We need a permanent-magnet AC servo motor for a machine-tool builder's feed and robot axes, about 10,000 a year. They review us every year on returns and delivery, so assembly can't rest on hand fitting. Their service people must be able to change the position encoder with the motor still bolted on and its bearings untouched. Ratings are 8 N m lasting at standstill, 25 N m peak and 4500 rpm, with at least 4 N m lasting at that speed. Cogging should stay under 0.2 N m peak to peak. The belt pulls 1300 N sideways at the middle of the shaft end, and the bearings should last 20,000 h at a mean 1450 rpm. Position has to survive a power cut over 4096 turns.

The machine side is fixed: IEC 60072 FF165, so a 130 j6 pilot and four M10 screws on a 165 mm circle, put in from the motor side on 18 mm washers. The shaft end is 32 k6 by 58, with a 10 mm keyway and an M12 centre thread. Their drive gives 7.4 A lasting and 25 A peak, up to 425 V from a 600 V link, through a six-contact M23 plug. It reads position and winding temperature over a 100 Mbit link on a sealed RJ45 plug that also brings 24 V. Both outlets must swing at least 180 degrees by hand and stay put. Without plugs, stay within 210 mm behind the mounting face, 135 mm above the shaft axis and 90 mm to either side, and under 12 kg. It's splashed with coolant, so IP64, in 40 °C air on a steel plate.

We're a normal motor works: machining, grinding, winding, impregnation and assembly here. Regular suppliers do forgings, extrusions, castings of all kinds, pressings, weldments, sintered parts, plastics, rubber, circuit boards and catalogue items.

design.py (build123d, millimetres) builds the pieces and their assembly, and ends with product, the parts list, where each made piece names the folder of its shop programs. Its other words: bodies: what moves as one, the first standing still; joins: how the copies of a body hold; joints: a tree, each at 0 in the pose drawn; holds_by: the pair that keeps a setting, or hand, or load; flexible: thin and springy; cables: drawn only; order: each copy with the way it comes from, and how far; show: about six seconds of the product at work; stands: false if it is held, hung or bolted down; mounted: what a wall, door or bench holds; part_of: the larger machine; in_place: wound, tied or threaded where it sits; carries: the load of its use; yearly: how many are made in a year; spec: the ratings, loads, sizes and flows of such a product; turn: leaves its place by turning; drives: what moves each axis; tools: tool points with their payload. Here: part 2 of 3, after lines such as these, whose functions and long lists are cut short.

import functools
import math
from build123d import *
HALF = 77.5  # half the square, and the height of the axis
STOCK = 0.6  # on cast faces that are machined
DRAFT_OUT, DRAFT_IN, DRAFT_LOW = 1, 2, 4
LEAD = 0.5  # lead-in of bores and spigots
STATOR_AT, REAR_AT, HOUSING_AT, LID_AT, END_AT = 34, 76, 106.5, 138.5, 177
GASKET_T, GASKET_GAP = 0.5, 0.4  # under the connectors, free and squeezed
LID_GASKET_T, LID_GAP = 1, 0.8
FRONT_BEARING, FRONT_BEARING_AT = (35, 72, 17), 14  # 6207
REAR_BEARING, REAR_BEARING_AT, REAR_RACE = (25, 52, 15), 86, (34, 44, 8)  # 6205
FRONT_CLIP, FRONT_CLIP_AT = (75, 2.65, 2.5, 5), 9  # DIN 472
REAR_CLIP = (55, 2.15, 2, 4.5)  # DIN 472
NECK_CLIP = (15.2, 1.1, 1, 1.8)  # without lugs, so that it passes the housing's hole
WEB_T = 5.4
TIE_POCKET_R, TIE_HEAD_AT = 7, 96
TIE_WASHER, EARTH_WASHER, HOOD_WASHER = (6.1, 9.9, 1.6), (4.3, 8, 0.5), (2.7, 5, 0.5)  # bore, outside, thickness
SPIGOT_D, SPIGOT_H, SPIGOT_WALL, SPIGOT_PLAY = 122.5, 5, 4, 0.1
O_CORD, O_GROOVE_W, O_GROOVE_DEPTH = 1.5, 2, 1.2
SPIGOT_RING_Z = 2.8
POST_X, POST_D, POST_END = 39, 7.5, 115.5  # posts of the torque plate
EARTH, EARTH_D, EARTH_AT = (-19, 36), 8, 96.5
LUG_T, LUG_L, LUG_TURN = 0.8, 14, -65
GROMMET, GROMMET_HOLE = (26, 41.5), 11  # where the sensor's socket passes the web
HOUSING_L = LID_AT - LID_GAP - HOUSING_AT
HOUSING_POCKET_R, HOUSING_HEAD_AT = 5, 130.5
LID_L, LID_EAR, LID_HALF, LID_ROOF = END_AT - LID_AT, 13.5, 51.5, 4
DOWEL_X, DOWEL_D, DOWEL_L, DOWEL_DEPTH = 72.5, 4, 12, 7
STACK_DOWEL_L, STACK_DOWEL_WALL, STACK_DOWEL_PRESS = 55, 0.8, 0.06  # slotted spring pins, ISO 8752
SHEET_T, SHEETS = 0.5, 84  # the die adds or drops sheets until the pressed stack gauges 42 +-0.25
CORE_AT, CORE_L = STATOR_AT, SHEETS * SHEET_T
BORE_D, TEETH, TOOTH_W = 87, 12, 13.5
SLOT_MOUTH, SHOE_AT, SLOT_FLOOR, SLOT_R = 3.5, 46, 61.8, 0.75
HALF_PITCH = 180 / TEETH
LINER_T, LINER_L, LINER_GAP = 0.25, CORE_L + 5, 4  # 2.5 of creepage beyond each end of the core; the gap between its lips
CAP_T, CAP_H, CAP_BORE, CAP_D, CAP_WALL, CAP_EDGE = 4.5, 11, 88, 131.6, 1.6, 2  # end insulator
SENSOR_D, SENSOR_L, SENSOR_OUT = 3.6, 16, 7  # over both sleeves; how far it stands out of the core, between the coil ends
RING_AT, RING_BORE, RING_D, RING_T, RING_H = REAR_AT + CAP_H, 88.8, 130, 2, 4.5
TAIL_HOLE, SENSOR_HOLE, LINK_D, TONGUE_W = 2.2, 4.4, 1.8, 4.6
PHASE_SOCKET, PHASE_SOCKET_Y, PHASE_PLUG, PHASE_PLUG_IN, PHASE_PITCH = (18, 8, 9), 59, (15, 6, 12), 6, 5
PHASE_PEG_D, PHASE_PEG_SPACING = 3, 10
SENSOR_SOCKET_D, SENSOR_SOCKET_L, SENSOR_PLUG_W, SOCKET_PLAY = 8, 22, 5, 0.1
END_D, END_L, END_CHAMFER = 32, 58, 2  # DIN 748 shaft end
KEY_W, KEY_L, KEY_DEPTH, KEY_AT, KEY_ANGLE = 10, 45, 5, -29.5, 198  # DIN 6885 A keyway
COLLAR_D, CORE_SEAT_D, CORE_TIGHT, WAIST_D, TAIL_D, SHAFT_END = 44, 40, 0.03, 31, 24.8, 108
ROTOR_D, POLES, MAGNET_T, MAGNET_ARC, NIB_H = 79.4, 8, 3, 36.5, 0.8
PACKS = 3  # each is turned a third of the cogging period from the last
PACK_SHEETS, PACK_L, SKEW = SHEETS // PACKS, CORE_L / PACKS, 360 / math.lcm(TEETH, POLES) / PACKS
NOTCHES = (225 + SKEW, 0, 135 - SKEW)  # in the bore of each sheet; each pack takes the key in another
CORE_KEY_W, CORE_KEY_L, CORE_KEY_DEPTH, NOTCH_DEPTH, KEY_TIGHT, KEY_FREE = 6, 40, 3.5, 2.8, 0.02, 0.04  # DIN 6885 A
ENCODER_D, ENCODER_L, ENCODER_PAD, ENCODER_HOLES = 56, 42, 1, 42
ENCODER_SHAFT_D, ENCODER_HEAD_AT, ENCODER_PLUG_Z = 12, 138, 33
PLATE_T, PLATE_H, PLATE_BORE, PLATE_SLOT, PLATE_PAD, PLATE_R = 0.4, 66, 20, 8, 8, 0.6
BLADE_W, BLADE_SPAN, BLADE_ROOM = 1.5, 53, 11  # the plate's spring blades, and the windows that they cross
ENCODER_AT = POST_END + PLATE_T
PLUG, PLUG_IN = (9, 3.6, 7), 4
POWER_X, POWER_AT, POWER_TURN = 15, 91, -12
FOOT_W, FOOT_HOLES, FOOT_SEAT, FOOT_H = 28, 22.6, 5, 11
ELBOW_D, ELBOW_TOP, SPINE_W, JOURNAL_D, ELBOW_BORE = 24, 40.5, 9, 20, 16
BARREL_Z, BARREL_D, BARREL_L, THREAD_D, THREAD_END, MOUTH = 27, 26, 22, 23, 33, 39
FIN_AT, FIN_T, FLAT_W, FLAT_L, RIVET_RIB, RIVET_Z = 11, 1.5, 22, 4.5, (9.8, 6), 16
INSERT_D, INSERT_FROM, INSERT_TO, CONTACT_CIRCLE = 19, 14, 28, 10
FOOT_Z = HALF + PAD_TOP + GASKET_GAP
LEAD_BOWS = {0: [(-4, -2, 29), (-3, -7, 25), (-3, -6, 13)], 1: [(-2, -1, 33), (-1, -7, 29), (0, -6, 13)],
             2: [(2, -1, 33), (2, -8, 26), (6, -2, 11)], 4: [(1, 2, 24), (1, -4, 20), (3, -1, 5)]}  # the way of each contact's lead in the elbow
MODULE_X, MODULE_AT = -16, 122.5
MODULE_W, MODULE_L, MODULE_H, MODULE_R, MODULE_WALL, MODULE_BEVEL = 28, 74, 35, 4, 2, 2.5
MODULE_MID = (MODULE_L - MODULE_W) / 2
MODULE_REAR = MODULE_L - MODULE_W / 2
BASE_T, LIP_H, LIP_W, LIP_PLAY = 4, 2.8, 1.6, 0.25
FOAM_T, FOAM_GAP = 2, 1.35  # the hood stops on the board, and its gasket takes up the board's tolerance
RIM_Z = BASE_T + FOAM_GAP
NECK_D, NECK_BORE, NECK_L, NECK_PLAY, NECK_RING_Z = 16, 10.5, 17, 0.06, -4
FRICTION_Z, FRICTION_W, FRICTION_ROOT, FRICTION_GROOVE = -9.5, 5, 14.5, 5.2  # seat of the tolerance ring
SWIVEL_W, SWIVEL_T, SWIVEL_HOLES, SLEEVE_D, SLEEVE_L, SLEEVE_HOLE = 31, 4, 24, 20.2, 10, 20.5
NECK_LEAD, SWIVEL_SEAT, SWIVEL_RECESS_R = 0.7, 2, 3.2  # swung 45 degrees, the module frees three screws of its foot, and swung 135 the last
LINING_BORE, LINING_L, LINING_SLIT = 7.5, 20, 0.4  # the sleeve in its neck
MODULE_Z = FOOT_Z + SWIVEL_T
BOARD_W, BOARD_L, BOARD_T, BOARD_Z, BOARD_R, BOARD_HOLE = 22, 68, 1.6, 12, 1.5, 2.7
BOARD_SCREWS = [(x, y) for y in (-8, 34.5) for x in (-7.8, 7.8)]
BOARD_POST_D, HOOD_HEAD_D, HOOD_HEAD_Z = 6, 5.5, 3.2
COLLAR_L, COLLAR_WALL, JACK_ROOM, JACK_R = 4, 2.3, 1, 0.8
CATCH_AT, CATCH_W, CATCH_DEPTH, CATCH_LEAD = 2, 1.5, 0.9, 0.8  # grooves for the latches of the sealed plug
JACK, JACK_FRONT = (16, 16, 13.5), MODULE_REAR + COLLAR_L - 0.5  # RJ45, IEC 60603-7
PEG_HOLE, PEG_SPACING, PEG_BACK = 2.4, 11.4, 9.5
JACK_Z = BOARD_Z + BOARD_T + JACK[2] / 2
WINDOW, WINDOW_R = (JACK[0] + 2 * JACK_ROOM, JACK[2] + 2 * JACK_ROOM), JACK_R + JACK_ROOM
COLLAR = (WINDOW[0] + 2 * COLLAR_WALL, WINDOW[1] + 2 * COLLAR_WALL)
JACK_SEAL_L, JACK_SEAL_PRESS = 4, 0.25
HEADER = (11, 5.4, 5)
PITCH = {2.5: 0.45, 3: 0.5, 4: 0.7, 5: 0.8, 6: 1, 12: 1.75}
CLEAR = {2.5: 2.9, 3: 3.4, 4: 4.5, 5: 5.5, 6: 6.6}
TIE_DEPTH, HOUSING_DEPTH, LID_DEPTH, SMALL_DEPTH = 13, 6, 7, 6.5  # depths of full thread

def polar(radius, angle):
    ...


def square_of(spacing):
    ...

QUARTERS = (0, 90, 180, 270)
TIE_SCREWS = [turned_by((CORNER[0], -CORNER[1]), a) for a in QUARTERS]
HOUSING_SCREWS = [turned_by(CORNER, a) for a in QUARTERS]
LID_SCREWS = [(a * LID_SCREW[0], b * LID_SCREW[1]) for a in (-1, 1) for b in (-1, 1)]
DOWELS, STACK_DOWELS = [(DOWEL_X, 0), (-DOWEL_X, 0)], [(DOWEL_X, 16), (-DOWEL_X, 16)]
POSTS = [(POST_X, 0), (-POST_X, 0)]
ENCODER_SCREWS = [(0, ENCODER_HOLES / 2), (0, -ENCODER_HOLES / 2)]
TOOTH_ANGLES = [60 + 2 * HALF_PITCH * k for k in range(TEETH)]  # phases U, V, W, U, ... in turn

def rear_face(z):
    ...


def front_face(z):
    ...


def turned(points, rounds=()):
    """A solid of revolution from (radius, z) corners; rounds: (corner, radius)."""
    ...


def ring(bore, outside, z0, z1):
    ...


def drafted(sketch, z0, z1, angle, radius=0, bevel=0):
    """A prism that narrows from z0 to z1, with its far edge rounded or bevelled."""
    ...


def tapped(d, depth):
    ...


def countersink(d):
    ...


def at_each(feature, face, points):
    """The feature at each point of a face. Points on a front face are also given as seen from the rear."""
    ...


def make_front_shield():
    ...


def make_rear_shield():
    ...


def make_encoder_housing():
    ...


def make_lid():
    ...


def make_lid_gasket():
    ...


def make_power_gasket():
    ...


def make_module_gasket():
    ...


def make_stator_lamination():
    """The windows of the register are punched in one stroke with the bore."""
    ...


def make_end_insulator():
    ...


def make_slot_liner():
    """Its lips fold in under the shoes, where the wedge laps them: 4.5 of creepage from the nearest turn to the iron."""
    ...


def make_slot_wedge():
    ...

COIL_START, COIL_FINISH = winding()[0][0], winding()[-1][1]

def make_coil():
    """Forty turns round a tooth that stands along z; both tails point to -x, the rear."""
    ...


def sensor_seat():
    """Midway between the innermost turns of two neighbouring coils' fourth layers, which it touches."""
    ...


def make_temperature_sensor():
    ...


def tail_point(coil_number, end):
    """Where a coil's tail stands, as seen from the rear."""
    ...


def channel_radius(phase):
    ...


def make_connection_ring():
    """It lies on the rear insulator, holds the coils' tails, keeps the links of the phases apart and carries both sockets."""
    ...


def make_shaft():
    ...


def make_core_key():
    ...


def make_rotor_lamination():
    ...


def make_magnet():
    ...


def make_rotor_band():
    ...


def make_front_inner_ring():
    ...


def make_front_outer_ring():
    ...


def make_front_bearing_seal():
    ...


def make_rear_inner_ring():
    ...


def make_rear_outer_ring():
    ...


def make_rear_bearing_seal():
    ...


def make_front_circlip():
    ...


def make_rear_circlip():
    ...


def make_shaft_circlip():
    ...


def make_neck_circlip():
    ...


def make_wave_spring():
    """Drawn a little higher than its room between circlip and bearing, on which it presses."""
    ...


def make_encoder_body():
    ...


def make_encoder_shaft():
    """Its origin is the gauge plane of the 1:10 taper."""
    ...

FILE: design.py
def make_torque_plate():
    """A stiff frame floats between two pairs of blades: those at the posts give along x, those at the encoder along y, and all are stiff along their length."""
    with BuildPart() as part:
        with BuildSketch() as outline:
            RectangleRounded(2 * POST_X + BLADE_W, PLATE_H, 3)
            for screws, turn in ((ENCODER_SCREWS, 0), (POSTS, 90)):
                with Locations(*screws):
                    Rectangle(BLADE_SPAN, BLADE_ROOM, rotation=turn, mode=Mode.SUBTRACT)
                    Rectangle(BLADE_SPAN, BLADE_W, rotation=turn)
            with Locations(*ENCODER_SCREWS):
                Circle(PLATE_PAD / 2)
            with Locations(*POSTS):
                SlotOverall(PLATE_SLOT + PLATE_PAD - CLEAR[3], PLATE_PAD, rotation=90)
            fillet(outline.vertices().filter_by(lambda v: abs(v.Y) < BLADE_SPAN / 2 + 1 and abs(v.X) < POST_X + BLADE_W and abs(abs(v.X) - POST_X + PLATE_PAD / 2) > 0.1), PLATE_R)
            Circle(PLATE_BORE / 2, mode=Mode.SUBTRACT)
            with Locations(*ENCODER_SCREWS):
                Circle(CLEAR[3] / 2, mode=Mode.SUBTRACT)
            with Locations(*POSTS):
                SlotOverall(PLATE_SLOT, CLEAR[3], rotation=90, mode=Mode.SUBTRACT)
        extrude(amount=PLATE_T)
    return part.part


def plug_outline(width=PLUG[0], depth=PLUG[1]):
    """A plug with its key."""
    with BuildSketch() as outline:
        Rectangle(width, depth)
        with Locations((0, depth / 2)):
            Rectangle(2, 1)
    return outline.sketch


def plug(width, depth, length):
    with BuildPart() as part:
        extrude(plug_outline(width, depth), amount=length)
        chamfer(part.faces().sort_by(Axis.Z)[0].edges(), 0.3)
    return part.part


def make_harness_plug():
    return plug(*PLUG)


def make_sensor_plug():
    return plug(SENSOR_PLUG_W, *PLUG[1:])


def make_phase_plug():
    return plug(*PHASE_PLUG)


def make_phase_socket():
    """It opens along z; its two pegs point along y, into the connection ring."""
    _, depth, height = PHASE_SOCKET
    with BuildPart() as part:
        Box(*PHASE_SOCKET, align=(Align.CENTER, Align.CENTER, Align.MIN))
        extrude(rear_face(height - PHASE_PLUG_IN) * plug_outline(*PHASE_PLUG[:2]), amount=PHASE_PLUG_IN, mode=Mode.SUBTRACT)
        with BuildSketch(Plane.XZ.offset(-depth / 2)), Locations((0, height / 2)), GridLocations(PHASE_PEG_SPACING, 0, 2, 1):
            Circle(PHASE_PEG_D / 2)
        extrude(amount=-RING_T)
    return part.part


def make_sensor_socket():
    """Its chamfered nose finds the grommet as the rear shield slides home."""
    r, top = SENSOR_SOCKET_D / 2, SENSOR_SOCKET_L
    with BuildPart() as part:
        add(turned([(0, 0), (r - 0.3, 0), (r, 0.3), (r, top - 1.5), (r - 0.5, top), (0, top)]))
        extrude(rear_face(top - PLUG_IN) * plug_outline(SENSOR_PLUG_W), amount=PLUG_IN, mode=Mode.SUBTRACT)
    return part.part


def make_grommet():
    web, r, bore = WEB_T + STOCK, GROMMET_HOLE / 2, SENSOR_SOCKET_D / 2
    with BuildPart() as part:
        add(turned([(bore, 0), (bore + 1, -1.5), (r + 1.5, -1.5), (r + 1.5, 0), (r, 0), (r, web), (r + 0.6, web), (r - 0.3, web + 1.5), (bore, web + 1.5)]))
    return part.part


def make_neck_sleeve():
    """Slit, so that it goes round the plugged harness. Squeezed into the neck, it lines it; its collar stands on z = 0."""
    r, bore = NECK_BORE / 2 + 0.2, LINING_BORE / 2
    with BuildPart() as part:
        add(turned([(bore, -LINING_L), (r - 0.5, -LINING_L), (r, 1 - LINING_L), (r, 0), (r + 1, 0), (r + 1, 1), (bore, 1)]))
        Box(LINING_SLIT, NECK_BORE, 3 * LINING_L, align=(Align.CENTER, Align.MIN, Align.CENTER), mode=Mode.SUBTRACT)
    return part.part


def make_earth_lug():
    with BuildPart() as part:
        with BuildSketch():
            Circle(4)
            Rectangle(3, LUG_L, align=(Align.CENTER, Align.MIN))
            Circle(2.15, mode=Mode.SUBTRACT)
        extrude(amount=-LUG_T)
        with BuildSketch(Plane.XZ.offset(-LUG_L)), Locations((0, -1.9)):
            Circle(1.8)
            Circle(1.25, mode=Mode.SUBTRACT)
        extrude(amount=6)
    return part.part


# Power connector: z is up from its foot, y points to its mouth

BARREL = Plane((0, 0, BARREL_Z), x_dir=(-1, 0, 0), z_dir=(0, 1, 0))


def make_power_foot():
    with BuildPart() as part:
        with BuildSketch():
            RectangleRounded(FOOT_W, FOOT_W, 2.7)
        extrude(amount=FOOT_H)
        add(turned([(ELBOW_BORE / 2, 0), (20, 0), (20, FOOT_SEAT), (16.5, FOOT_SEAT), (13.5, FOOT_H - 1), (13, FOOT_H), (JOURNAL_D / 2, FOOT_H), (JOURNAL_D / 2, 3), (ELBOW_BORE / 2, 3)]), mode=Mode.INTERSECT)
        with Locations(rear_face(FOOT_H)), Locations(*square_of(FOOT_HOLES)):
            CounterBoreHole(1.6, 3.1, FOOT_H - FOOT_SEAT)
    return part.part


def make_power_elbow():
    e, r, t = ELBOW_D / 2, BARREL_D / 2, THREAD_D / 2
    crests = [(t - 0.5 * (k % 2), BARREL_L + 3 + k / 2) for k in range(2 * (THREAD_END - BARREL_L - 3))]
    with BuildPart() as part:
        add(turned([(0, 3), (JOURNAL_D / 2, 3), (JOURNAL_D / 2, FOOT_H), (e, FOOT_H), (e, BARREL_Z), (0, BARREL_Z)]))
        with Locations(BARREL):
            add(turned([(0, -1), (e + 0.3, -1), (e + 0.3, FIN_AT + 2), (r, FIN_AT + 2.5), (r, BARREL_L - 0.5), (r - 0.5, BARREL_L), (t - 1, BARREL_L), (t - 1, BARREL_L + 2.5), *crests,
                        (t - 0.8, THREAD_END), (t - 0.8, MOUTH - 0.5), (t - 1.3, MOUTH), (0, MOUTH)]))
        # Mitred back cover, with a flat spine down its back and along the top
        with BuildPart():
            Cylinder(e + 0.5, ELBOW_TOP + 1, align=(Align.CENTER, Align.CENTER, Align.MIN))
            with BuildSketch(BARREL):
                Circle(e + 0.3)
                Rectangle(ELBOW_D + 0.6, e, align=(Align.CENTER, Align.MAX))
            extrude(amount=-ELBOW_D, mode=Mode.INTERSECT)
        with BuildPart() as spine:
            with Locations((0, -r, BARREL_Z - e)):
                Box(SPINE_W, r + BARREL_L - 3, ELBOW_TOP - BARREL_Z + e, align=(Align.CENTER, Align.MIN, Align.MIN))
            fillet(spine.edges(), 1)
        # Ribs that hold the cover's rivets
        x, y = RIVET_RIB
        with Locations((x, y, 0), (-x, y, 0)):
            add(turned([(0, FOOT_H + 0.5), (2.8, FOOT_H + 0.5), (2.8, BARREL_Z - 1), (0, BARREL_Z - 1)], [((2.8, BARREL_Z - 1), 2.5)]))
        with Locations(*[Plane((side * (x + 2.8), y, RIVET_Z), z_dir=(side, 0, 0)) for side in (-1, 1)]):
            add(countersink(1.4), mode=Mode.SUBTRACT)
        # A fin on each side of the barrel, and spanner flats behind it
        with Locations((0, FIN_AT, BARREL_Z)):
            Box(BARREL_D - 0.6, FIN_T, 17, align=(Align.CENTER, Align.MAX, Align.CENTER))
            with GridLocations(FLAT_W + r, 0, 2, 1):
                Box(r, FLAT_L, BARREL_D, align=(Align.CENTER, Align.MIN, Align.CENTER), mode=Mode.SUBTRACT)
        # Passage of the leads, and the seat of the insert
        add(turned([(0, 0), (ELBOW_BORE / 2, 0), (ELBOW_BORE / 2, FOOT_H + 2), (10, FOOT_H + 4), (10, BARREL_Z + 10), (0, BARREL_Z + 10)], [((10, BARREL_Z + 10), 9.5)]), mode=Mode.SUBTRACT)
        with Locations(BARREL):
            add(turned([(0, 0), (INSERT_D / 2 - 1, 0), (INSERT_D / 2 - 1, INSERT_FROM), (INSERT_D / 2, INSERT_FROM), (INSERT_D / 2, MOUTH), (0, MOUTH)]), mode=Mode.SUBTRACT)
    return part.part


CONTACTS = [polar(CONTACT_CIRCLE / 2, 60 * k) for k in range(6)]


def make_power_insert():
    with BuildPart() as part:
        add(turned([(0, INSERT_FROM), (INSERT_D / 2, INSERT_FROM), (INSERT_D / 2, MOUTH - 0.5), (INSERT_D / 2 - 1, MOUTH - 0.5), (INSERT_D / 2 - 1, INSERT_TO), (0, INSERT_TO)]))
        with BuildSketch(rear_face(INSERT_TO)), Locations((0, INSERT_D / 2 - 1.3)):
            Rectangle(2, 1.6)
        extrude(amount=MOUTH - INSERT_TO - 1)
        with Locations(rear_face(INSERT_TO)), Locations(*CONTACTS):
            Hole(1)
    return part.part


def make_power_contact():
    with BuildPart() as part:
        add(turned([(0, INSERT_FROM - 2), (1, INSERT_FROM - 2), (1, MOUTH - 3), (0, MOUTH - 3)], [((1, MOUTH - 3), 0.8)]))
    return part.part


def o_ring(bore, cord):
    with BuildPart() as part:
        Torus((bore + cord) / 2, cord / 2)
    return part.part


def make_power_o_ring():
    return o_ring(THREAD_D - 2, 2)


def make_housing_o_ring():
    return o_ring(SPIGOT_D - 2 * O_GROOVE_DEPTH - 0.1, O_CORD)


def make_neck_o_ring():
    return o_ring(NECK_D - 2 * O_GROOVE_DEPTH - 0.1, O_CORD)


# Interface module

def module_outline(inset=0):
    with BuildSketch() as outline:
        with Locations((0, MODULE_MID)):
            RectangleRounded(MODULE_W - 2 * inset, MODULE_L - 2 * inset, max(MODULE_R - inset, 1))
    return outline.sketch


@functools.cache
def module_foot_casting():
    with BuildSketch() as plate:
        RectangleRounded(SWIVEL_W, SWIVEL_W, (SWIVEL_W - SWIVEL_HOLES) / 2)
    with BuildSketch() as recess, Locations((SWIVEL_HOLES / 2 - SWIVEL_RECESS_R,) * 2):  # keeps a screw's head under the module
        RectangleRounded(20, 20, SWIVEL_RECESS_R, align=Align.MIN)
    with BuildPart() as part:
        add(drafted(plate.sketch, 0, SWIVEL_T + STOCK, 2.5))
        add([Rot(0, 0, a) * drafted(recess.sketch, SWIVEL_T + STOCK, SWIVEL_SEAT, 2.5) for a in QUARTERS], mode=Mode.SUBTRACT)
        add(turned([(0, 0), (SLEEVE_D / 2, 0), (SLEEVE_D / 2 - 0.25, -SLEEVE_L), (0, -SLEEVE_L)]))
        add(turned([(0, -SLEEVE_L), (NECK_D / 2 - 0.9, -SLEEVE_L), (NECK_D / 2 - 0.3, SWIVEL_T + STOCK), (0, SWIVEL_T + STOCK)]), mode=Mode.SUBTRACT)
    return part.part


def make_module_foot():
    with BuildPart() as part:
        add(module_foot_casting())
        split(bisect_by=rear_face(SWIVEL_T), keep=Keep.BOTTOM)
        with Locations(rear_face(SWIVEL_T)):
            CounterSinkHole(NECK_D / 2, NECK_D / 2 + NECK_LEAD, counter_sink_angle=60)
            with Locations(*square_of(SWIVEL_HOLES)):
                Hole(CLEAR[3] / 2)
    return part.part


@functools.cache
def module_base_casting():
    neck, bore = NECK_D / 2, NECK_BORE / 2
    with BuildPart() as part:
        add(drafted(module_outline(), BASE_T, 0, 2.5))
        with BuildSketch(rear_face(BASE_T)):
            add(module_outline(MODULE_WALL + LIP_PLAY))
            add(module_outline(MODULE_WALL + LIP_PLAY + LIP_W), mode=Mode.SUBTRACT)
        extrude(amount=LIP_H)
        add(at_each(turned([(0, BASE_T), (BOARD_POST_D / 2 + 0.3, BASE_T), (BOARD_POST_D / 2, BOARD_Z), (0, BOARD_Z)]), rear_face(0), BOARD_SCREWS))
        add(turned([(0, 0), (neck + 0.7, 0), (neck + 0.3, -NECK_L - STOCK), (0, -NECK_L - STOCK)]))
        add(turned([(0, BASE_T), (bore + 1, BASE_T), (bore - 0.3, BASE_T - 1.3), (bore - 1, -NECK_L - STOCK), (0, -NECK_L - STOCK)]), mode=Mode.SUBTRACT)
    return part.part


def make_module_base():
    neck, clip = (NECK_D - NECK_PLAY) / 2, -SWIVEL_T - SLEEVE_L
    with BuildPart() as part:
        add(module_base_casting())
        add(turned([(neck, 0), (12, 0), (12, -NECK_L - 2), (0, -NECK_L - 2), (0, -NECK_L), (neck - LEAD, -NECK_L), (neck, LEAD - NECK_L)]), mode=Mode.SUBTRACT)
        add(ring(NECK_D - 2 * O_GROOVE_DEPTH, 20, NECK_RING_Z - O_GROOVE_W / 2, NECK_RING_Z + O_GROOVE_W / 2), mode=Mode.SUBTRACT)
        add(ring(FRICTION_ROOT, 20, FRICTION_Z - FRICTION_GROOVE / 2, FRICTION_Z + FRICTION_GROOVE / 2), mode=Mode.SUBTRACT)
        add(ring(NECK_CLIP[0], 20, clip - NECK_CLIP[1], clip), mode=Mode.SUBTRACT)
        Hole(NECK_BORE / 2)
        with Locations(*[Location((x, y, 0), (180, 0, 0)) for x, y in BOARD_SCREWS]):
            CounterBoreHole(CLEAR[2.5] / 2, HOOD_HEAD_D / 2, HOOD_HEAD_Z)
    return part.part


COLLAR_MOUTH = Plane((0, MODULE_REAR + COLLAR_L, JACK_Z), x_dir=(1, 0, 0), z_dir=(0, -1, 0))


@functools.cache
def module_hood_casting():
    with BuildPart() as inside:
        add(drafted(module_outline(MODULE_WALL), RIM_Z, MODULE_H - MODULE_WALL - 0.5, DRAFT_IN, 0.8))
        for x, y in BOARD_SCREWS:
            with BuildSketch() as seat:
                length = BOARD_POST_D * (3 if y < 0 else 1)
                with Locations((x + math.copysign(BOARD_POST_D, x), y - BOARD_POST_D * (y < 0))):
                    RectangleRounded(3 * BOARD_POST_D, length, 2.8)
            add(drafted(seat.sketch, MODULE_H, BOARD_Z + BOARD_T, DRAFT_OUT), mode=Mode.SUBTRACT)
    with BuildPart() as part:
        add(drafted(module_outline(), RIM_Z, MODULE_H, DRAFT_IN, bevel=MODULE_BEVEL))
        # The collar: its nose leads the plug's latches in, and its flat face takes the plug's gasket
        with BuildSketch(COLLAR_MOUTH.offset(CATCH_LEAD)) as collar:
            RectangleRounded(*COLLAR, 3)
        extrude(amount=COLLAR_L + MODULE_WALL - CATCH_LEAD, taper=-DRAFT_IN)
        extrude(collar.sketch, amount=-CATCH_LEAD, taper=35)
        add(inside.part, mode=Mode.SUBTRACT)
        with BuildSketch(COLLAR_MOUTH):
            RectangleRounded(*[size - STOCK for size in WINDOW], WINDOW_R)
        extrude(amount=COLLAR_L + 2 * MODULE_WALL, taper=DRAFT_IN, mode=Mode.SUBTRACT)
    return part.part


def make_module_hood():
    with BuildPart() as part:
        add(module_hood_casting())
        add(at_each(tapped(2.5, SMALL_DEPTH), front_face(BOARD_Z + BOARD_T), BOARD_SCREWS), mode=Mode.SUBTRACT)
        # Straight bore for the socket's seal, and a catch groove in each side of the collar
        with BuildSketch(COLLAR_MOUTH):
            RectangleRounded(*WINDOW, WINDOW_R)
        extrude(amount=COLLAR_L + 2 * MODULE_WALL, mode=Mode.SUBTRACT)
        with BuildSketch(COLLAR_MOUTH.offset(CATCH_AT)), GridLocations(COLLAR[0] + 2 * CATCH_DEPTH, 0, 2, 1):
            Rectangle(4 * CATCH_DEPTH, MODULE_H)
        extrude(amount=CATCH_W, mode=Mode.SUBTRACT)
    return part.part


def make_socket_seal():
    """A frame between the socket and the collar's bore, with a lead-in at z = 0; it is drawn as far into the bore as it is squeezed."""
    with BuildPart() as part:
        with BuildSketch():
            RectangleRounded(*[size + 2 * JACK_SEAL_PRESS for size in WINDOW], WINDOW_R + JACK_SEAL_PRESS)
        extrude(amount=JACK_SEAL_L)
        chamfer(part.faces().sort_by(Axis.Z)[0].edges(), LEAD)
        with BuildSketch():
            RectangleRounded(JACK[0], JACK[2], JACK_R)
        extrude(amount=JACK_SEAL_L, mode=Mode.SUBTRACT)
    return part.part


def make_hood_gasket():
    with BuildPart() as part:
        with BuildSketch():
            add(module_outline())
            add(module_outline(MODULE_WALL + LIP_PLAY), mode=Mode.SUBTRACT)
        extrude(amount=FOAM_T)
    return part.part


def make_tolerance_ring():
    """An open ring of waved strip; its crests are drawn a little into the bore that they press on."""
    strip, waves, pitch = 0.2, 14, 24
    radii = (FRICTION_ROOT / 2, FRICTION_ROOT / 2, NECK_D / 2 + 0.12 - strip, NECK_D / 2 + 0.12 - strip)
    inner, outer = ([polar(radii[k % 4] + t, k * pitch / 4) for k in range(4 * waves + 2)] for t in (0, strip))
    with BuildPart() as part:
        with BuildSketch():
            Polygon(*outer, *reversed(inner), align=None)
        extrude(amount=FRICTION_W / 2, both=True)
    return part.part


def make_interface_board():
    with BuildPart() as part:
        with BuildSketch():
            with Locations((0, MODULE_MID)):
                RectangleRounded(BOARD_W, BOARD_L, BOARD_R)
            with Locations(*BOARD_SCREWS):
                Circle(BOARD_HOLE / 2, mode=Mode.SUBTRACT)
            with Locations((0, JACK_FRONT - PEG_BACK)), GridLocations(PEG_SPACING, 0, 2, 1):
                Circle(PEG_HOLE / 2, mode=Mode.SUBTRACT)
        extrude(amount=BOARD_T)
    return part.part


def make_signal_socket():
    """Screened RJ45 jack to IEC 60603-7, with the 24 V contacts A and B beside its latch; its mouth lies at y = 0."""
    with BuildPart() as part:
        Box(*JACK, align=(Align.CENTER, Align.MAX, Align.MIN))
        fillet(part.edges().filter_by(Axis.Y), JACK_R)
        with BuildSketch(Plane.XZ), Locations((0, 2.2)):
            for width, height in ((11.9, 6.9), (6.2, 8.6), (4.1, 10.2)):
                Rectangle(width, height, align=(Align.CENTER, Align.MIN))
            with Locations((-4.8, 8.8), (4.8, 8.8)):
                Rectangle(1.6, 1.2)
        extrude(amount=14, mode=Mode.SUBTRACT)
    return part.part


def make_harness_header():
    with BuildPart() as part:
        Box(*HEADER, align=(Align.CENTER, Align.CENTER, Align.MIN))
        extrude(rear_face(HEADER[2] - PLUG_IN) * plug_outline(), amount=PLUG_IN, mode=Mode.SUBTRACT)
    return part.part


# Screws, washers and dowels

def screw(d, length, head, key, rounds=()):
    """head: its outline from the shank outward and up; key: across the flats of its socket, or none for a cross recess."""
    top, tip = head[-1][1], 0.12 * min(d, 5)
    with BuildPart() as part:
        add(turned([(0, -length), (d / 2 - tip, -length), (d / 2, tip - length), *head, (0, top)], rounds))
        with BuildSketch(rear_face(top)):
            if key:
                RegularPolygon(key / 2, 6, major_radius=False)
            else:
                Rectangle(d, d / 4)
                Rectangle(d / 4, d)
        extrude(amount=-0.45 * d, mode=Mode.SUBTRACT)
    return part.part


def cap_screw(d, length):
    head, key = {2.5: (4.5, 2), 3: (5.5, 2.5), 4: (7, 3), 5: (8.5, 4), 6: (10, 5)}[d]
    return screw(d, length, [(d / 2, 0), (head / 2, 0), (head / 2, 0.9 * d), (0.45 * head, d)], key)


def pan_screw(d, length):
    head, height = {3: (5.6, 2.4), 4: (8, 3.1)}[d]
    return screw(d, length, [(d / 2, 0), (head / 2, 0), (head / 2, height)], None, [((head / 2, height), 0.5 * height)])


def button_screw(d, length):
    head, height, key = {3: (5.7, 1.65, 2), 4: (7.6, 2.2, 2.5)}[d]
    crown = (0.4 * head, 0.68 * height)
    return screw(d, length, [(d / 2, 0), (head / 2, 0), (head / 2, 0.1 * d), crown, (0.21 * head, height)], key, [(crown, d)])


def make_tie_screw():
    return cap_screw(6, 85)


def make_housing_screw():
    return cap_screw(4, 30)


def make_lid_screw():
    return button_screw(4, 20)


def make_encoder_screw():
    return cap_screw(5, 50)


def make_plate_screw():
    return cap_screw(3, 6)


def make_hood_screw():
    return cap_screw(2.5, 16)


def make_connector_screw():
    return pan_screw(3, 10)


def make_earth_screw():
    return pan_screw(4, 6)


def make_foot_screw():
    return button_screw(3, 8)


def washer(bore, outside, thickness):
    # Lock washers are drawn pressed flat, without gap or teeth
    with BuildPart() as part:
        add(ring(bore, outside, 0, thickness))
    return part.part


def make_tie_washer():
    return washer(*TIE_WASHER)


def make_earth_washer():
    return washer(*EARTH_WASHER)


def make_hood_washer():
    return washer(*HOOD_WASHER)


def make_dowel():
    with BuildPart() as part:
        Cylinder(DOWEL_D / 2, DOWEL_L, align=(Align.CENTER, Align.CENTER, Align.MIN))
        chamfer(part.edges().filter_by(GeomType.CIRCLE), 0.3)
    return part.part


def make_stack_dowel():
    """A slotted spring pin, drawn a little into the holes that it presses on."""
    r, end = (DOWEL_D + STACK_DOWEL_PRESS) / 2, STACK_DOWEL_L
    with BuildPart() as part:
        add(turned([(r - STACK_DOWEL_WALL, 0), (r - 0.3, 0), (r, 0.8), (r, end - 0.8), (r - 0.3, end), (r - STACK_DOWEL_WALL, end)]))
        Box(0.4, DOWEL_D, end, align=(Align.CENTER, Align.MIN, Align.MIN), mode=Mode.SUBTRACT)
    return part.part


# Places

def on_axis(station, turn=0):
    return Plane((0, station, HALF), x_dir=(-1, 0, 0), z_dir=(0, 1, 0)).location * Rot(0, 0, turn)


def spot(point, station):
    return [-point[0], station, HALF + point[1]]


def place_of(place, point):
    return list((place * Pos(point)).position)


OVER = Rot(180, 0, 0)
CORE_MID, CORE_END = CORE_AT + CORE_L / 2, CORE_AT + CORE_L
COILS = [on_axis(CORE_MID, a) * Rot(0, 90, 0) for a in TOOTH_ANGLES]
SLOTS = [on_axis(CORE_MID, a + HALF_PITCH) for a in TOOTH_ANGLES]
PACK_PLACES = [on_axis(CORE_AT + k * PACK_L, (KEY_ANGLE - notch) % 360) for k, notch in enumerate(NOTCHES)]
MAGNET_PLACES = [on_axis(CORE_AT + k * PACK_L, (KEY_ANGLE - notch) % (360 / POLES) + 360 * pole / POLES) for k, notch in enumerate(NOTCHES) for pole in range(POLES)]
SENSOR_PLACE = on_axis(CORE_END + SENSOR_OUT) * Pos(sensor_seat())
POWER = Pos(POWER_X, POWER_AT, FOOT_Z)
ELBOW_PLACE = POWER * Rot(0, 0, POWER_TURN)
MODULE = Pos(MODULE_X, MODULE_AT, MODULE_Z)
LUG_PLACE = on_axis(EARTH_AT) * Pos(EARTH) * Rot(0, 0, LUG_TURN)
SOCKET_PLACE = on_axis(RING_AT + RING_T) * Pos(GROMMET)
SENSOR_PLUG = SOCKET_PLACE * Pos(0, 0, SENSOR_SOCKET_L - PLUG_IN)
PHASE_SOCKET_PLACE = Pos(POWER_X, RING_AT + RING_T + PHASE_SOCKET[1] / 2, HALF + PHASE_SOCKET_Y) * Rot(0, 0, 180)
PHASE_PLUG_PLACE = PHASE_SOCKET_PLACE * Pos(0, 0, PHASE_SOCKET[2] - PHASE_PLUG_IN)
ENCODER_PLUG = Pos(0, ENCODER_AT + ENCODER_PLUG_Z, HALF + ENCODER_D / 2 - PLUG_IN)
HEADER_PLACE = MODULE * Pos(0, 0, BOARD_Z) * OVER
MODULE_PLUG = HEADER_PLACE * Pos(0, 0, HEADER[2] - PLUG_IN)

if __name__ == "__main__":
    stator_lamination, rotor_lamination, stack_dowel = make_stator_lamination(), make_rotor_lamination(), make_stack_dowel()
    end_insulator, slot_liner, slot_wedge, coil, magnet = make_end_insulator(), make_slot_liner(), make_slot_wedge(), make_coil(), make_magnet()
    tie_screw, housing_screw, lid_screw, plate_screw = make_tie_screw(), make_housing_screw(), make_lid_screw(), make_plate_screw()
    connector_screw, foot_screw, hood_screw = make_connector_screw(), make_foot_screw(), make_hood_screw()
    pin, power_contact, harness_plug = make_dowel(), make_power_contact(), make_harness_plug()
    tie_washer, hood_washer, front_seal, rear_seal = make_tie_washer(), make_hood_washer(), make_front_bearing_seal(), make_rear_bearing_seal()
    assembly = Compound(children=[
        on_axis(0) * make_front_shield(),  # Front shield-1
        on_axis(REAR_AT) * make_rear_shield(),  # Rear shield-1
        on_axis(HOUSING_AT) * make_encoder_housing(),  # Encoder housing-1
        on_axis(LID_AT) * make_lid(),  # Lid-1
        on_axis(LID_AT - LID_GASKET_T) * make_lid_gasket(),  # Lid gasket-1
        on_axis(HOUSING_AT + SPIGOT_RING_Z) * make_housing_o_ring(),  # Housing O-ring-1
        *[on_axis(TIE_HEAD_AT) * Pos(p) * tie_washer for p in TIE_SCREWS],  # Tie washer
        *[on_axis(TIE_HEAD_AT + TIE_WASHER[2]) * Pos(p) * tie_screw for p in TIE_SCREWS],  # Tie screw
        *[on_axis(HOUSING_HEAD_AT) * Pos(p) * housing_screw for p in HOUSING_SCREWS],  # Housing screw
        *[on_axis(LID_AT + LID_EAR) * Pos(p) * lid_screw for p in LID_SCREWS],  # Lid screw
        *[on_axis(CORE_MID - STACK_DOWEL_L / 2) * Pos(p) * stack_dowel for p in STACK_DOWELS],  # Stack dowel
        on_axis(HOUSING_AT - DOWEL_L / 2) * Pos(DOWELS[0]) * pin,  # Dowel-1
        *[on_axis(HOUSING_AT + HOUSING_L - DOWEL_L / 2) * Pos(p) * pin for p in DOWELS],  # Dowel
        *[on_axis(CORE_AT + k * SHEET_T) * stator_lamination for k in range(SHEETS)],  # Stator lamination
        on_axis(CORE_AT) * OVER * end_insulator,  # End insulator-1
        on_axis(CORE_END) * end_insulator,  # End insulator-2
        *[place * slot_liner for place in SLOTS],  # Slot liner
        *[place * Pos(SHOE_AT + LINER_T, 0) * Rot(0, 90, 0) * slot_wedge for place in SLOTS],  # Slot wedge
        *[place * coil for place in COILS],  # Stator coil
        SENSOR_PLACE * make_temperature_sensor(),  # Temperature sensor-1
        on_axis(RING_AT) * make_connection_ring(),  # Connection ring-1
        PHASE_SOCKET_PLACE * make_phase_socket(),  # Phase socket-1
        PHASE_PLUG_PLACE * make_phase_plug(),  # Phase plug-1
        on_axis(0, KEY_ANGLE) * make_shaft(),  # Shaft-1
        on_axis(CORE_MID, KEY_ANGLE) * Pos(CORE_SEAT_D / 2 - CORE_KEY_DEPTH, 0) * make_core_key(),  # Core key-1
        *[place * Pos(0, 0, k * SHEET_T) * rotor_lamination for place in PACK_PLACES for k in range(PACK_SHEETS)],  # Rotor lamination
        *[place * magnet for place in MAGNET_PLACES],  # Rotor magnet
        on_axis(CORE_AT) * make_rotor_band(),  # Rotor band-1
        on_axis(FRONT_BEARING_AT) * make_front_inner_ring(),  # Front inner ring-1

        on_axis(FRONT_BEARING_AT) * make_front_outer_ring(),  # Front outer ring-1
        on_axis(FRONT_BEARING_AT) * front_seal,  # Front bearing seal-1
        on_axis(FRONT_BEARING_AT + FRONT_BEARING[2]) * OVER * front_seal,  # Front bearing seal-2
        on_axis((FRONT_CLIP_AT + FRONT_CLIP[2] + FRONT_BEARING_AT) / 2) * make_wave_spring(),  # Wave spring-1
        on_axis(FRONT_CLIP_AT, 170) * make_front_circlip(),  # Front circlip-1
        on_axis(REAR_BEARING_AT) * make_rear_inner_ring(),  # Rear inner ring-1
        on_axis(REAR_BEARING_AT) * make_rear_outer_ring(),  # Rear outer ring-1
        on_axis(REAR_BEARING_AT) * rear_seal,  # Rear bearing seal-1
        on_axis(REAR_BEARING_AT + REAR_BEARING[2]) * OVER * rear_seal,  # Rear bearing seal-2
        on_axis(REAR_BEARING_AT - REAR_CLIP[2]) * make_rear_circlip(),  # Rear circlip-1
        on_axis(REAR_BEARING_AT + REAR_BEARING[2]) * make_shaft_circlip(),  # Shaft circlip-1
        on_axis(ENCODER_AT) * make_encoder_body(),  # Encoder body-1
        on_axis(SHAFT_END) * make_encoder_shaft(),  # Encoder shaft-1
        on_axis(ENCODER_HEAD_AT) * make_encoder_screw(),  # Encoder screw-1
        on_axis(POST_END) * make_torque_plate(),  # Torque plate-1
        *[on_axis(POST_END) * Pos(p) * OVER * plate_screw for p in ENCODER_SCREWS],  # Plate screw
        *[on_axis(ENCODER_AT) * Pos(p) * plate_screw for p in POSTS],  # Plate screw
        ENCODER_PLUG * harness_plug,  # Harness plug-1
        MODULE_PLUG * harness_plug,  # Harness plug-2
        on_axis(HOUSING_AT - WEB_T) * Pos(GROMMET) * make_grommet(),  # Grommet-1
        SOCKET_PLACE * make_sensor_socket(),  # Sensor socket-1
        SENSOR_PLUG * make_sensor_plug(),  # Sensor plug-1
        LUG_PLACE * make_earth_lug(),  # Earth lug-1
        LUG_PLACE * Pos(0, 0, -LUG_T) * OVER * make_earth_washer(),  # Earth washer-1
        LUG_PLACE * Pos(0, 0, -LUG_T - EARTH_WASHER[2]) * OVER * make_earth_screw(),  # Earth screw-1
        POWER * Pos(0, 0, -GASKET_T) * make_power_gasket(),  # Power gasket-1
        POWER * make_power_foot(),  # Power connector foot-1
        ELBOW_PLACE * make_power_elbow(),  # Power connector elbow-1
        ELBOW_PLACE * BARREL.location * make_power_insert(),  # Power connector insert-1
        ELBOW_PLACE * BARREL.location * Pos(0, 0, BARREL_L + 1.2) * make_power_o_ring(),  # Power connector O-ring-1
        *[ELBOW_PLACE * BARREL.location * Pos(p) * power_contact for p in CONTACTS],  # Power contact
        *[POWER * Pos(*p, FOOT_SEAT) * connector_screw for p in square_of(FOOT_HOLES)],  # Connector screw
        MODULE * Pos(0, 0, -SWIVEL_T - GASKET_T) * make_module_gasket(),  # Module gasket-1
        MODULE * Pos(0, 0, -SWIVEL_T) * make_module_foot(),  # Module foot-1
        *[MODULE * Pos(*p, SWIVEL_SEAT - SWIVEL_T) * foot_screw for p in square_of(SWIVEL_HOLES)],  # Foot screw
        MODULE * make_module_base(),  # Module base-1
        MODULE * Pos(0, 0, FRICTION_Z) * make_tolerance_ring(),  # Tolerance ring-1
        MODULE * Pos(0, 0, BASE_T) * make_hood_gasket(),  # Hood gasket-1
        MODULE * make_module_hood(),  # Module hood-1
        MODULE * Pos(0, 0, -NECK_L) * OVER * make_neck_sleeve(),  # Neck sleeve-1
        MODULE * Pos(0, 0, NECK_RING_Z) * make_neck_o_ring(),  # Neck O-ring-1
        MODULE * Pos(0, 0, -SWIVEL_T - SLEEVE_L - NECK_CLIP[2]) * Rot(0, 0, 90) * make_neck_circlip(),  # Neck circlip-1
        MODULE * Pos(0, 0, BOARD_Z) * make_interface_board(),  # Interface board-1
        MODULE * Pos(0, JACK_FRONT, BOARD_Z + BOARD_T) * make_signal_socket(),  # Signal socket-1
        MODULE * Pos(0, JACK_FRONT - JACK_SEAL_L, JACK_Z) * Rot(-90, 0, 0) * make_socket_seal(),  # Socket seal-1
        HEADER_PLACE * make_harness_header(),  # Harness header-1
        *[MODULE * Pos(*p, HOOD_HEAD_Z) * OVER * hood_washer for p in BOARD_SCREWS],  # Hood washer
        *[MODULE * Pos(*p, HOOD_HEAD_Z - HOOD_WASHER[2]) * OVER * hood_screw for p in BOARD_SCREWS],  # Hood screw
    ])


def copies(name, count, first=1):
    return [f"{name}-{k}" for k in range(first, first + count)]


def put(names, way, travel=60):
    return {"put": names if isinstance(names, list) else [names], "from": way, "travel": travel}


def cable(d, colour, *points):
    return {"d": d, "finish": colour + " plastic", "through": [list(p) if isinstance(p, tuple) else ["frame", p] for p in points]}


def bearing_of(point):
    return math.hypot(*point), math.degrees(math.atan2(point[1], point[0]))


def tail(coil_number, end):
    return "frame", place_of(COILS[coil_number], end)


def link(first, second, end):
    """A sleeved wire from the finish of one coil to a tail of another, in its phase's channel. The star point lies where the channel of U is free."""
    (r0, a0), (r1, a1) = bearing_of(tail_point(first, COIL_FINISH)), bearing_of(tail_point(second, end))
    sweep, channel = (a1 - a0) % 360, channel_radius(first % 3 if end == COIL_START else 0)
    over, inside = RING_AT + RING_H + LINK_D, RING_AT + RING_T + LINK_D / 2 + 0.2
    count = round(sweep / 10)
    way = [spot(polar(channel, a0 + 15 + (sweep - 30) * k / count), inside) for k in range(count + 1)] if sweep > 40 else [spot(polar(channel, a0 + sweep / 2), over)]
    return cable(LINK_D, "yellow", tail(first, COIL_FINISH), spot(polar((r0 + channel) / 2, a0 + 3), over), spot(polar(channel, a0 + 8), over), *way,
                 spot(polar(channel, a1 - 8), over), spot(polar((r1 + channel) / 2, a1 - 3), over), tail(second, end))


def phase_start(phase, *way):
    """The sleeved start of a phase, from its tab under the socket to its first coil."""
    level = RING_AT + RING_T + PHASE_SOCKET[1] - 2
    return cable(LINK_D, "yellow", ("frame", spot((-POWER_X + (1 - phase) * PHASE_PITCH, PHASE_SOCKET_Y), level), DOWN), *[spot(p, level) for p in way], tail(phase, COIL_START))


def power_lead(contact, colour, *rest):
    """From a contact's crimp barrel round the outside of the elbow's bend. That slack takes the swivel's twist, and lets the connector be lifted to reach its plug."""
    start = place_of(ELBOW_PLACE * BARREL.location, (*CONTACTS[contact], INSERT_FROM - 2))
    *upper, lower = (place_of(ELBOW_PLACE, point) for point in LEAD_BOWS[contact])
    return cable(2.4, colour, ("elbow", start, [*polar(1, POWER_TURN - 90), 0]), *[("elbow", point) for point in upper], lower, *rest)


def phase_lead(phase, colour):
    x = (1 - phase) * PHASE_PITCH
    return power_lead(phase, colour, ("frame", place_of(PHASE_PLUG_PLACE, (x, 0, PHASE_PLUG[2])), DOWN))


def sensor_lead(side, colour):
    """Double-insulated, from the slot through the connection ring to the sensor's socket."""
    return cable(1.4, colour, *[("frame", place_of(SENSOR_PLACE, (side, side, z)), REAR) for z in (0, CAP_H - SENSOR_OUT + RING_T)],
                 ("frame", place_of(SOCKET_PLACE, (*polar(SENSOR_SOCKET_D / 2, -30), 6 + 1.5 * side))))


def up_the_neck(x):
    """The harness's way through the neck's sleeve to its plug on the board."""
    return [("module", place_of(MODULE, (x, 0, -NECK_L - 2)), UP), ("module", place_of(MODULE_PLUG, (x, 0, PLUG[2])), UP)]


FRONT, REAR, UP, DOWN = [0, -1, 0], [0, 1, 0], [0, 0, 1], [0, 0, -1]
STACK, STACK_PINS = copies("Stator lamination", SHEETS), copies("Stack dowel", len(STACK_DOWELS))
ROTOR_SHEETS, MAGNETS = copies("Rotor lamination", SHEETS), copies("Rotor magnet", PACKS * POLES)
ROTOR_PACKS = [(copies("Rotor lamination", PACK_SHEETS, 1 + k * PACK_SHEETS), copies("Rotor magnet", POLES, 1 + k * POLES)) for k in range(PACKS)]
FRONT_UNIT, REAR_UNIT = ([f"{end} inner ring-1", f"{end} outer ring-1", *copies(f"{end} bearing seal", 2)] for end in ("Front", "Rear"))
BOARD_TILT = 10  # the board goes into the hood nose first
ELBOW = ["Power connector elbow-1", "Power connector insert-1", "Power connector O-ring-1", *copies("Power contact", 6)]
# Both bearings are greased for life. The front one closes the motor; the rear one lies inside it, so its seals need not rub
BEARING_6207 = "ball bearing 6207 LLH C3 35x72x17, dynamic load rating 27.5 kN or more, low-torque contact seals, polyurea grease for 150 C"
BEARING_6205 = "ball bearing 6205 LLB C3 25x52x15, non-contact seals, polyurea grease for 150 C"
ENCODER = "multiturn absolute encoder EQN 1325, EnDat, 2048 periods, 4096 turns, 5 V 0.7 W"
CONNECTOR = "swivel angle power connector M23 size 1, 6 contacts, 630 V 30 A"

product = {
    "name": "AC servo motor, shaft height 80, 8 N m",
    "yearly": 10000,
    "pieces": {
        "Front shield": {"folder": "front_shield", "material": "aluminium A380", "finish": "aluminium"},
        "Rear shield": {"folder": "rear_shield", "material": "aluminium A380", "finish": "aluminium"},
        "Encoder housing": {"folder": "encoder_housing", "material": "aluminium A380", "finish": "aluminium"},
        "Lid": {"folder": "lid", "material": "aluminium A380", "finish": "aluminium"},
        "Module foot": {"folder": "module_foot", "material": "zinc", "finish": "zinc"},
        "Module base": {"folder": "module_base", "material": "zinc", "finish": "zinc"},
        "Module hood": {"folder": "module_hood", "material": "zinc", "finish": "zinc"},
        # The laminations' strip comes with its insulating coat, so the cut edges are bare
        "Stator lamination": {"folder": "stator_lamination", "material": "electrical steel M400-50A", "finish": "steel"},
        "Rotor lamination": {"folder": "rotor_lamination", "material": "electrical steel M400-50A", "finish": "steel"},
        "End insulator": {"folder": "end_insulator", "material": "PPS-GF40", "finish": "black plastic"},
        "Connection ring": {"folder": "connection_ring", "material": "PPS-GF40", "finish": "black plastic"},
        "Slot liner": {"folder": "slot_liner", "material": "PET", "finish": "#e8e0c8 plastic"},
        "Slot wedge": {"folder": "slot_wedge", "material": "PET", "finish": "#e8e0c8 plastic"},
        # Coils are needle-wound on their teeth; the wire bender's program gives the wire's path
        "Stator coil": {"folder": "coil", "material": "copper", "finish": "copper"},
        "Shaft": {"folder": "shaft", "material": "steel C45", "finish": "steel"},
        # A closed sleeve, stretched on over a cone and glued: 530 N round it, where the magnets ask 290 at 4500 rpm; the laminate is hoop-wound glass in resin
        "Rotor band": {"folder": "rotor_band", "material": "phenolic laminate", "finish": "#c9c08a plastic"},
        "Torque plate": {"folder": "torque_plate", "material": "stainless spring steel 301", "finish": "stainless steel"},
        "Lid gasket": {"folder": "lid_gasket", "material": "rubber NBR", "finish": "black rubber"},
        "Power gasket": {"folder": "power_gasket", "material": "rubber NBR", "finish": "black rubber"},
        "Module gasket": {"folder": "module_gasket", "material": "rubber NBR", "finish": "black rubber"},
        # Closed-cell silicone foam
        "Hood gasket": {"folder": "hood_gasket", "material": "foam", "finish": "grey rubber"},
        "Socket seal": {"folder": "socket_seal", "material": "silicone", "finish": "black rubber"},
        "Interface board": {"folder": "interface_board", "material": "FR4", "finish": "green plastic"},
        "Rotor magnet": {"bought": "arc magnet NdFeB N38UH, R39.7 x 3 x 14, 36.5 degrees", "material": "steel", "finish": "nickel", "grams": 8.3},
        "Core key": {"bought": "parallel key DIN 6885 A 6x6x40", "material": "steel C45", "finish": "steel", "grams": 11},
        "Front inner ring": {"bought": BEARING_6207, "material": "bearing steel 100Cr6", "finish": "steel", "grams": 70},
        "Front outer ring": {"bought": BEARING_6207, "material": "bearing steel 100Cr6", "finish": "steel", "grams": 215},
        "Front bearing seal": {"bought": BEARING_6207, "material": "rubber NBR", "finish": "#0b2c55 plastic", "grams": 2.5},
        "Rear inner ring": {"bought": BEARING_6205, "material": "bearing steel 100Cr6", "finish": "steel", "grams": 38},
        "Rear outer ring": {"bought": BEARING_6205, "material": "bearing steel 100Cr6", "finish": "steel", "grams": 88},
        "Rear bearing seal": {"bought": BEARING_6205, "material": "rubber NBR", "finish": "#0b2c55 plastic", "grams": 1.5},
        # 67 N a mm, so the stack's gauge leaves 180 to 220 N on the bearings
        "Wave spring": {"bought": "wave spring washer 71 x 62 x 0.65, free height 5.5, 200 N at 2.5", "material": "spring steel", "finish": "blackened steel", "grams": 5, "flexible": True},
        "Tolerance ring": {"bought": "spring tolerance ring BN 16 x 5, slips at 2 N m", "material": "stainless spring steel 301", "finish": "stainless steel", "grams": 0.4, "flexible": True},
        "Front circlip": {"bought": "circlip DIN 472 72x2.5", "material": "spring steel", "finish": "blackened steel", "grams": 18, "flexible": True},
        "Rear circlip": {"bought": "circlip DIN 472 52x2", "material": "spring steel", "finish": "blackened steel", "grams": 8, "flexible": True},
        "Shaft circlip": {"bought": "circlip DIN 471 25x1.2", "material": "spring steel", "finish": "blackened steel", "grams": 2, "flexible": True},
        "Neck circlip": {"bought": "lugless circlip for a shaft, 16x1", "material": "spring steel", "finish": "blackened steel", "grams": 1, "flexible": True},
        "Encoder body": {"bought": ENCODER, "material": "aluminium", "finish": "aluminium", "grams": 220,
                         "threads": [{"male": False, "d": 3, "pitch": PITCH[3], "from": [*p, 0], "to": [*p, SMALL_DEPTH + 1]} for p in ENCODER_SCREWS]},
        "Encoder shaft": {"bought": ENCODER, "material": "stainless steel 304", "finish": "steel", "grams": 30},
        "Power connector foot": {"bought": CONNECTOR, "material": "zinc", "finish": "nickel", "grams": 30},
        "Power connector elbow": {"bought": CONNECTOR, "material": "zinc", "finish": "chrome", "grams": 80},
        "Power connector insert": {"bought": CONNECTOR, "material": "PA6-GF30 V0", "finish": "#7a1c14 plastic", "grams": 6},
        "Power connector O-ring": {"bought": CONNECTOR, "material": "rubber FKM", "finish": "black rubber", "grams": 0.4},
        "Power contact": {"bought": CONNECTOR, "material": "brass C360", "finish": "brass", "grams": 0.7},
        "Phase socket": {"bought": "keyed socket with weld tabs, 3 poles, pitch 5, 630 V 30 A", "material": "PA6-GF30 V0", "finish": "white plastic", "grams": 3},
        "Phase plug": {"bought": "keyed crimp plug, 3 poles, pitch 5, 630 V 30 A", "material": "PA6-GF30 V0", "finish": "white plastic", "grams": 2.5},
        # Its sleeves and leads are the protective separation from the 24 V circuit (IEC 61800-5-1)
        "Temperature sensor": {"bought": "temperature sensor KTY84-130, reinforced insulation of two aramid and polyester sleeves, tested at 4 kV", "material": "PET", "finish": "white plastic", "grams": 0.5},
        # The drive's sealed plug bears on the collar's face and latches in its grooves; the tab of a plain plug stands clear of the collar
        "Signal socket": {"bought": "screened RJ45 socket with two 24 V power contacts, potted, board mount", "material": "brass C260", "finish": "nickel", "grams": 5},
        "Harness header": {"bought": "keyed header socket 2 x 7, pitch 1.27", "material": "PA6-GF30 V0", "finish": "black plastic", "grams": 0.5},
        "Harness plug": {"bought": "keyed crimp plug 2 x 7, pitch 1.27", "material": "PA6-GF30 V0", "finish": "white plastic", "grams": 0.5},
        "Sensor socket": {"bought": "keyed round crimp socket, 2 poles", "material": "PA6-GF30 V0", "finish": "white plastic", "grams": 1.2},
        "Sensor plug": {"bought": "keyed crimp plug, 2 poles", "material": "PA6-GF30 V0", "finish": "white plastic", "grams": 0.2},
        "Earth lug": {"bought": "ring terminal DIN 46234 4-2.5", "material": "copper", "finish": "tin", "grams": 0.7},
        "Grommet": {"bought": "rubber grommet 11 x 8, for a wall of 6", "material": "silicone", "finish": "black rubber", "grams": 0.5},
        "Neck sleeve": {"bought": "slit push-in cable sleeve grommet 10.5 x 7.5 x 21", "material": "silicone", "finish": "black rubber", "grams": 1.1},
        "Housing O-ring": {"bought": "ORING 120x1.5"},
        "Neck O-ring": {"bought": "ORING 13.5x1.5"},
        "Tie washer": {"bought": "lock washer DIN 7980 6", "material": "spring steel", "finish": "zinc steel", "grams": 0.6},
        "Earth washer": {"bought": "serrated lock washer DIN 6798 A 4.3", "material": "spring steel", "finish": "zinc steel", "grams": 0.15},
        "Hood washer": {"bought": "aluminium sealing washer 2.7 x 5 x 0.5", "material": "aluminium", "finish": "aluminium", "grams": 0.02},  # closes the screw's hole, and bonds hood to base
        # Screws without a lock washer carry a locking patch (DIN 267-28), which their names leave out
        "Tie screw": {"bought": "ISO4762 M6x85"},
        "Housing screw": {"bought": "ISO4762 M4x30"},
        "Lid screw": {"bought": "ISO7380 M4x20"},  # 1.5 N m squeezes the gasket, of 70 Shore A, by a fifth
        "Encoder screw": {"bought": "ISO4762 M5x50"},
        "Plate screw": {"bought": "ISO4762 M3x6"},
        "Hood screw": {"bought": "ISO4762 M2.5x16"},
        "Connector screw": {"bought": "ISO7045 M3x10"},
        "Earth screw": {"bought": "ISO7045 M4x6"},
        "Foot screw": {"bought": "ISO7380 M3x8"},
        "Dowel": {"bought": f"ISO2338 {DOWEL_D}x{DOWEL_L}"},
        # They earth the core: each presses on the bare cut edge of every sheet, and into both shields
        "Stack dowel": {"bought": f"slotted spring pin ISO 8752 {DOWEL_D}x{STACK_DOWEL_L}", "material": "spring steel", "finish": "steel", "grams": 3.3},
    },
    "bodies": {
        "frame": ["Front shield-1"],
        "rotor": ["Shaft-1", "Core key-1", *ROTOR_SHEETS, *MAGNETS, "Rotor band-1", "Front inner ring-1", "Rear inner ring-1", "Shaft circlip-1", "Encoder shaft-1", "Encoder screw-1"],
        "elbow": ELBOW,
        "module": ["Module base-1", "Module hood-1", "Neck O-ring-1", "Neck sleeve-1", "Neck circlip-1", "Interface board-1", "Signal socket-1", "Harness header-1", "Harness plug-2",
                   "Tolerance ring-1", "Hood gasket-1", "Socket seal-1", *copies("Hood washer", 4), *copies("Hood screw", 4)],
    },
    "joins": [
        *[[a, b, "glue"] for a, b in zip(STACK, STACK[1:])],  # bonded in the die; the film of sealant between stack and shields is left out
        *[[pin, name, "press"] for pin in STACK_PINS for name in ("Front shield-1", *STACK, "Rear shield-1")],
        ["End insulator-1", STACK[0], "glue"], ["End insulator-2", STACK[-1], "glue"],  # impregnating resin, here and below
        *[[name, "End insulator-1", "glue"] for name in copies("Slot liner", TEETH)],
        *[[a, b, "glue"] for a, b in zip(copies("Slot wedge", TEETH), copies("Slot liner", TEETH))],
        ["Temperature sensor-1", "Stator coil-1", "glue"], ["Temperature sensor-1", f"Stator coil-{TEETH}", "glue"],
        ["Connection ring-1", "End insulator-2", "glue"], ["Phase socket-1", "Connection ring-1", "glue"], ["Sensor socket-1", "Connection ring-1", "glue"],
        *[[name, "End insulator-2", "linked"] for name in copies("Stator coil", TEETH)],  # wound over both insulators and set in the resin
        *[[a, b, "glue"] for sheets, _ in ROTOR_PACKS for a, b in zip(sheets, sheets[1:])],  # bonded in the die
        *[[name, sheets[PACK_SHEETS // 2], "glue"] for sheets, magnets in ROTOR_PACKS for name in magnets],  # along the whole pack
        ["Core key-1", "Shaft-1", "press"],
        *[[name, "Shaft-1", "press"] for name in ROTOR_SHEETS],  # cold, with retaining compound; 0.03 gives 140 MPa at the bore, which the die holds to 0.01; the key clocks and drives the packs
        *[["Rotor band-1", name, "glue"] for name in MAGNETS],
        ["Front inner ring-1", "Shaft-1", "press"], ["Rear inner ring-1", "Shaft-1", "press"],
        ["Dowel-1", "Rear shield-1", "press"], ["Dowel-2", "Encoder housing-1", "press"], ["Dowel-3", "Encoder housing-1", "press"],
        ["Signal socket-1", "Interface board-1", "solder"], ["Harness header-1", "Interface board-1", "solder"],
        ["Harness plug-1", "Encoder body-1", "press"], ["Harness plug-2", "Harness header-1", "press"],  # held by their spring contacts
        ["Sensor plug-1", "Sensor socket-1", "press"], ["Phase plug-1", "Phase socket-1", "press"],  # likewise
        ["Socket seal-1", "Module hood-1", "press"], ["Neck sleeve-1", "Module base-1", "press"],
    ],
    "joints": [
        {"name": "shaft", "type": "hinge", "on": "frame", "moves": "rotor", "at": [0, FRONT_BEARING_AT + FRONT_BEARING[2] / 2, HALF], "axis": REAR},
        {"name": "elbow swivel", "type": "hinge", "on": "frame", "moves": "elbow", "at": [POWER_X, POWER_AT, FOOT_Z + FOOT_SEAT], "axis": UP, "range": [-278 - POWER_TURN, 6 - POWER_TURN],
         "holds_by": ["Power connector foot-1", "Power connector elbow-1"]},
        {"name": "module swivel", "type": "hinge", "on": "frame", "moves": "module", "at": [MODULE_X, MODULE_AT, FOOT_Z], "axis": UP, "range": [-40, 178],
         "holds_by": ["Tolerance ring-1", "Module foot-1"]},  # 2 N m, against 0.45 from its weight and its cable
    ],
    # 160 turns a phase on 42 of iron, with a skew factor of 0.96: 67 V per 1000 rpm, 1.1 N m an ampere; cogging is 0.1 N m from peak to peak
    # 8 N m is the lasting torque at standstill; at 4500 rpm it is about 5
    "drives": [{"joint": "shaft", "by": ["Stator coil-1", "Rotor magnet-2"], "rated": 8, "peak": 25, "speed": 4500 * 6, "brake": False}],
    "tools": [{"on": "Shaft-1", "at": [0, -END_L / 2, HALF], "payload_kg": 0}],
    # Rails: inverter output, 3 x 0 to 425 V from a 600 V link, 7.4 A continuous and 25 A peak, on the power connector;
    #        24 V 0.15 A from the drive, which limits it to 0.45 A, on the RJ45 socket, from which the board makes 5 V (encoder, 0.14 A) and 3.3 V (logic, 0.15 A).
    # Winding: inverter, contacts U, V and W, three leads of 1.5 mm2, phase plug and socket, four coils in series a phase, star point.
    # Earth: contact PE, lead, lug on the rear shield; from there the two spring pins reach every stator sheet and the front shield.
    # Screen: the RJ45's shell, the board's plated screw holes, hood and base, tolerance ring, foot, encoder housing.
    # Encoder: harness to the board's RS-485 transceivers and sine and cosine amplifiers. KTY84: two leads, socket, plug and a twisted pair to the board's converter input.
    # There is no brake, fan, fuse or stop button: the inverter limits the current, and its time at the peak by a thermal model, trips on the KTY84 and removes torque.
    "cables": [
        phase_lead(0, "black"), phase_lead(1, "brown"), phase_lead(2, "grey"),
        power_lead(4, "green", ("frame", spot((-POWER_X, 70), EARTH_AT + 1.8), DOWN), spot((-6, 56), EARTH_AT + 1.8), spot((3, 49), EARTH_AT),
                   ("frame", place_of(LUG_PLACE, (0, LUG_L - 1, -1.9)), [polar(1, 90 + LUG_TURN)[0], 0, -polar(1, 90 + LUG_TURN)[1]])),
        phase_start(0, (-3, 53), (14, 60), (29, 55)), phase_start(1, (-8, 49), (3, 53)), phase_start(2, (-25, 51), (-31, 55)),
        *[link(k, k + 3, COIL_START) for k in range(TEETH - 3)],
        *[link(k, k + 1, COIL_FINISH) for k in (TEETH - 3, TEETH - 2)],
        # The harness lies in a loop, which takes the module's swivel and lets its plugs be drawn
        cable(4, "grey", ("frame", place_of(ENCODER_PLUG, (0, 0, PLUG[2])), UP), spot((-14, 50), LID_AT + 10), spot((-18, 46), MODULE_AT + 8), spot((4, 42), MODULE_AT), *up_the_neck(1)),
        cable(2, "white", ("frame", place_of(SENSOR_PLUG, (0, 0, PLUG[2])), REAR), spot((30, 40), LID_AT), spot((24, 48), MODULE_AT + 6), *up_the_neck(-2)),
        sensor_lead(0.5, "red"), sensor_lead(-0.5, "blue"),
    ],
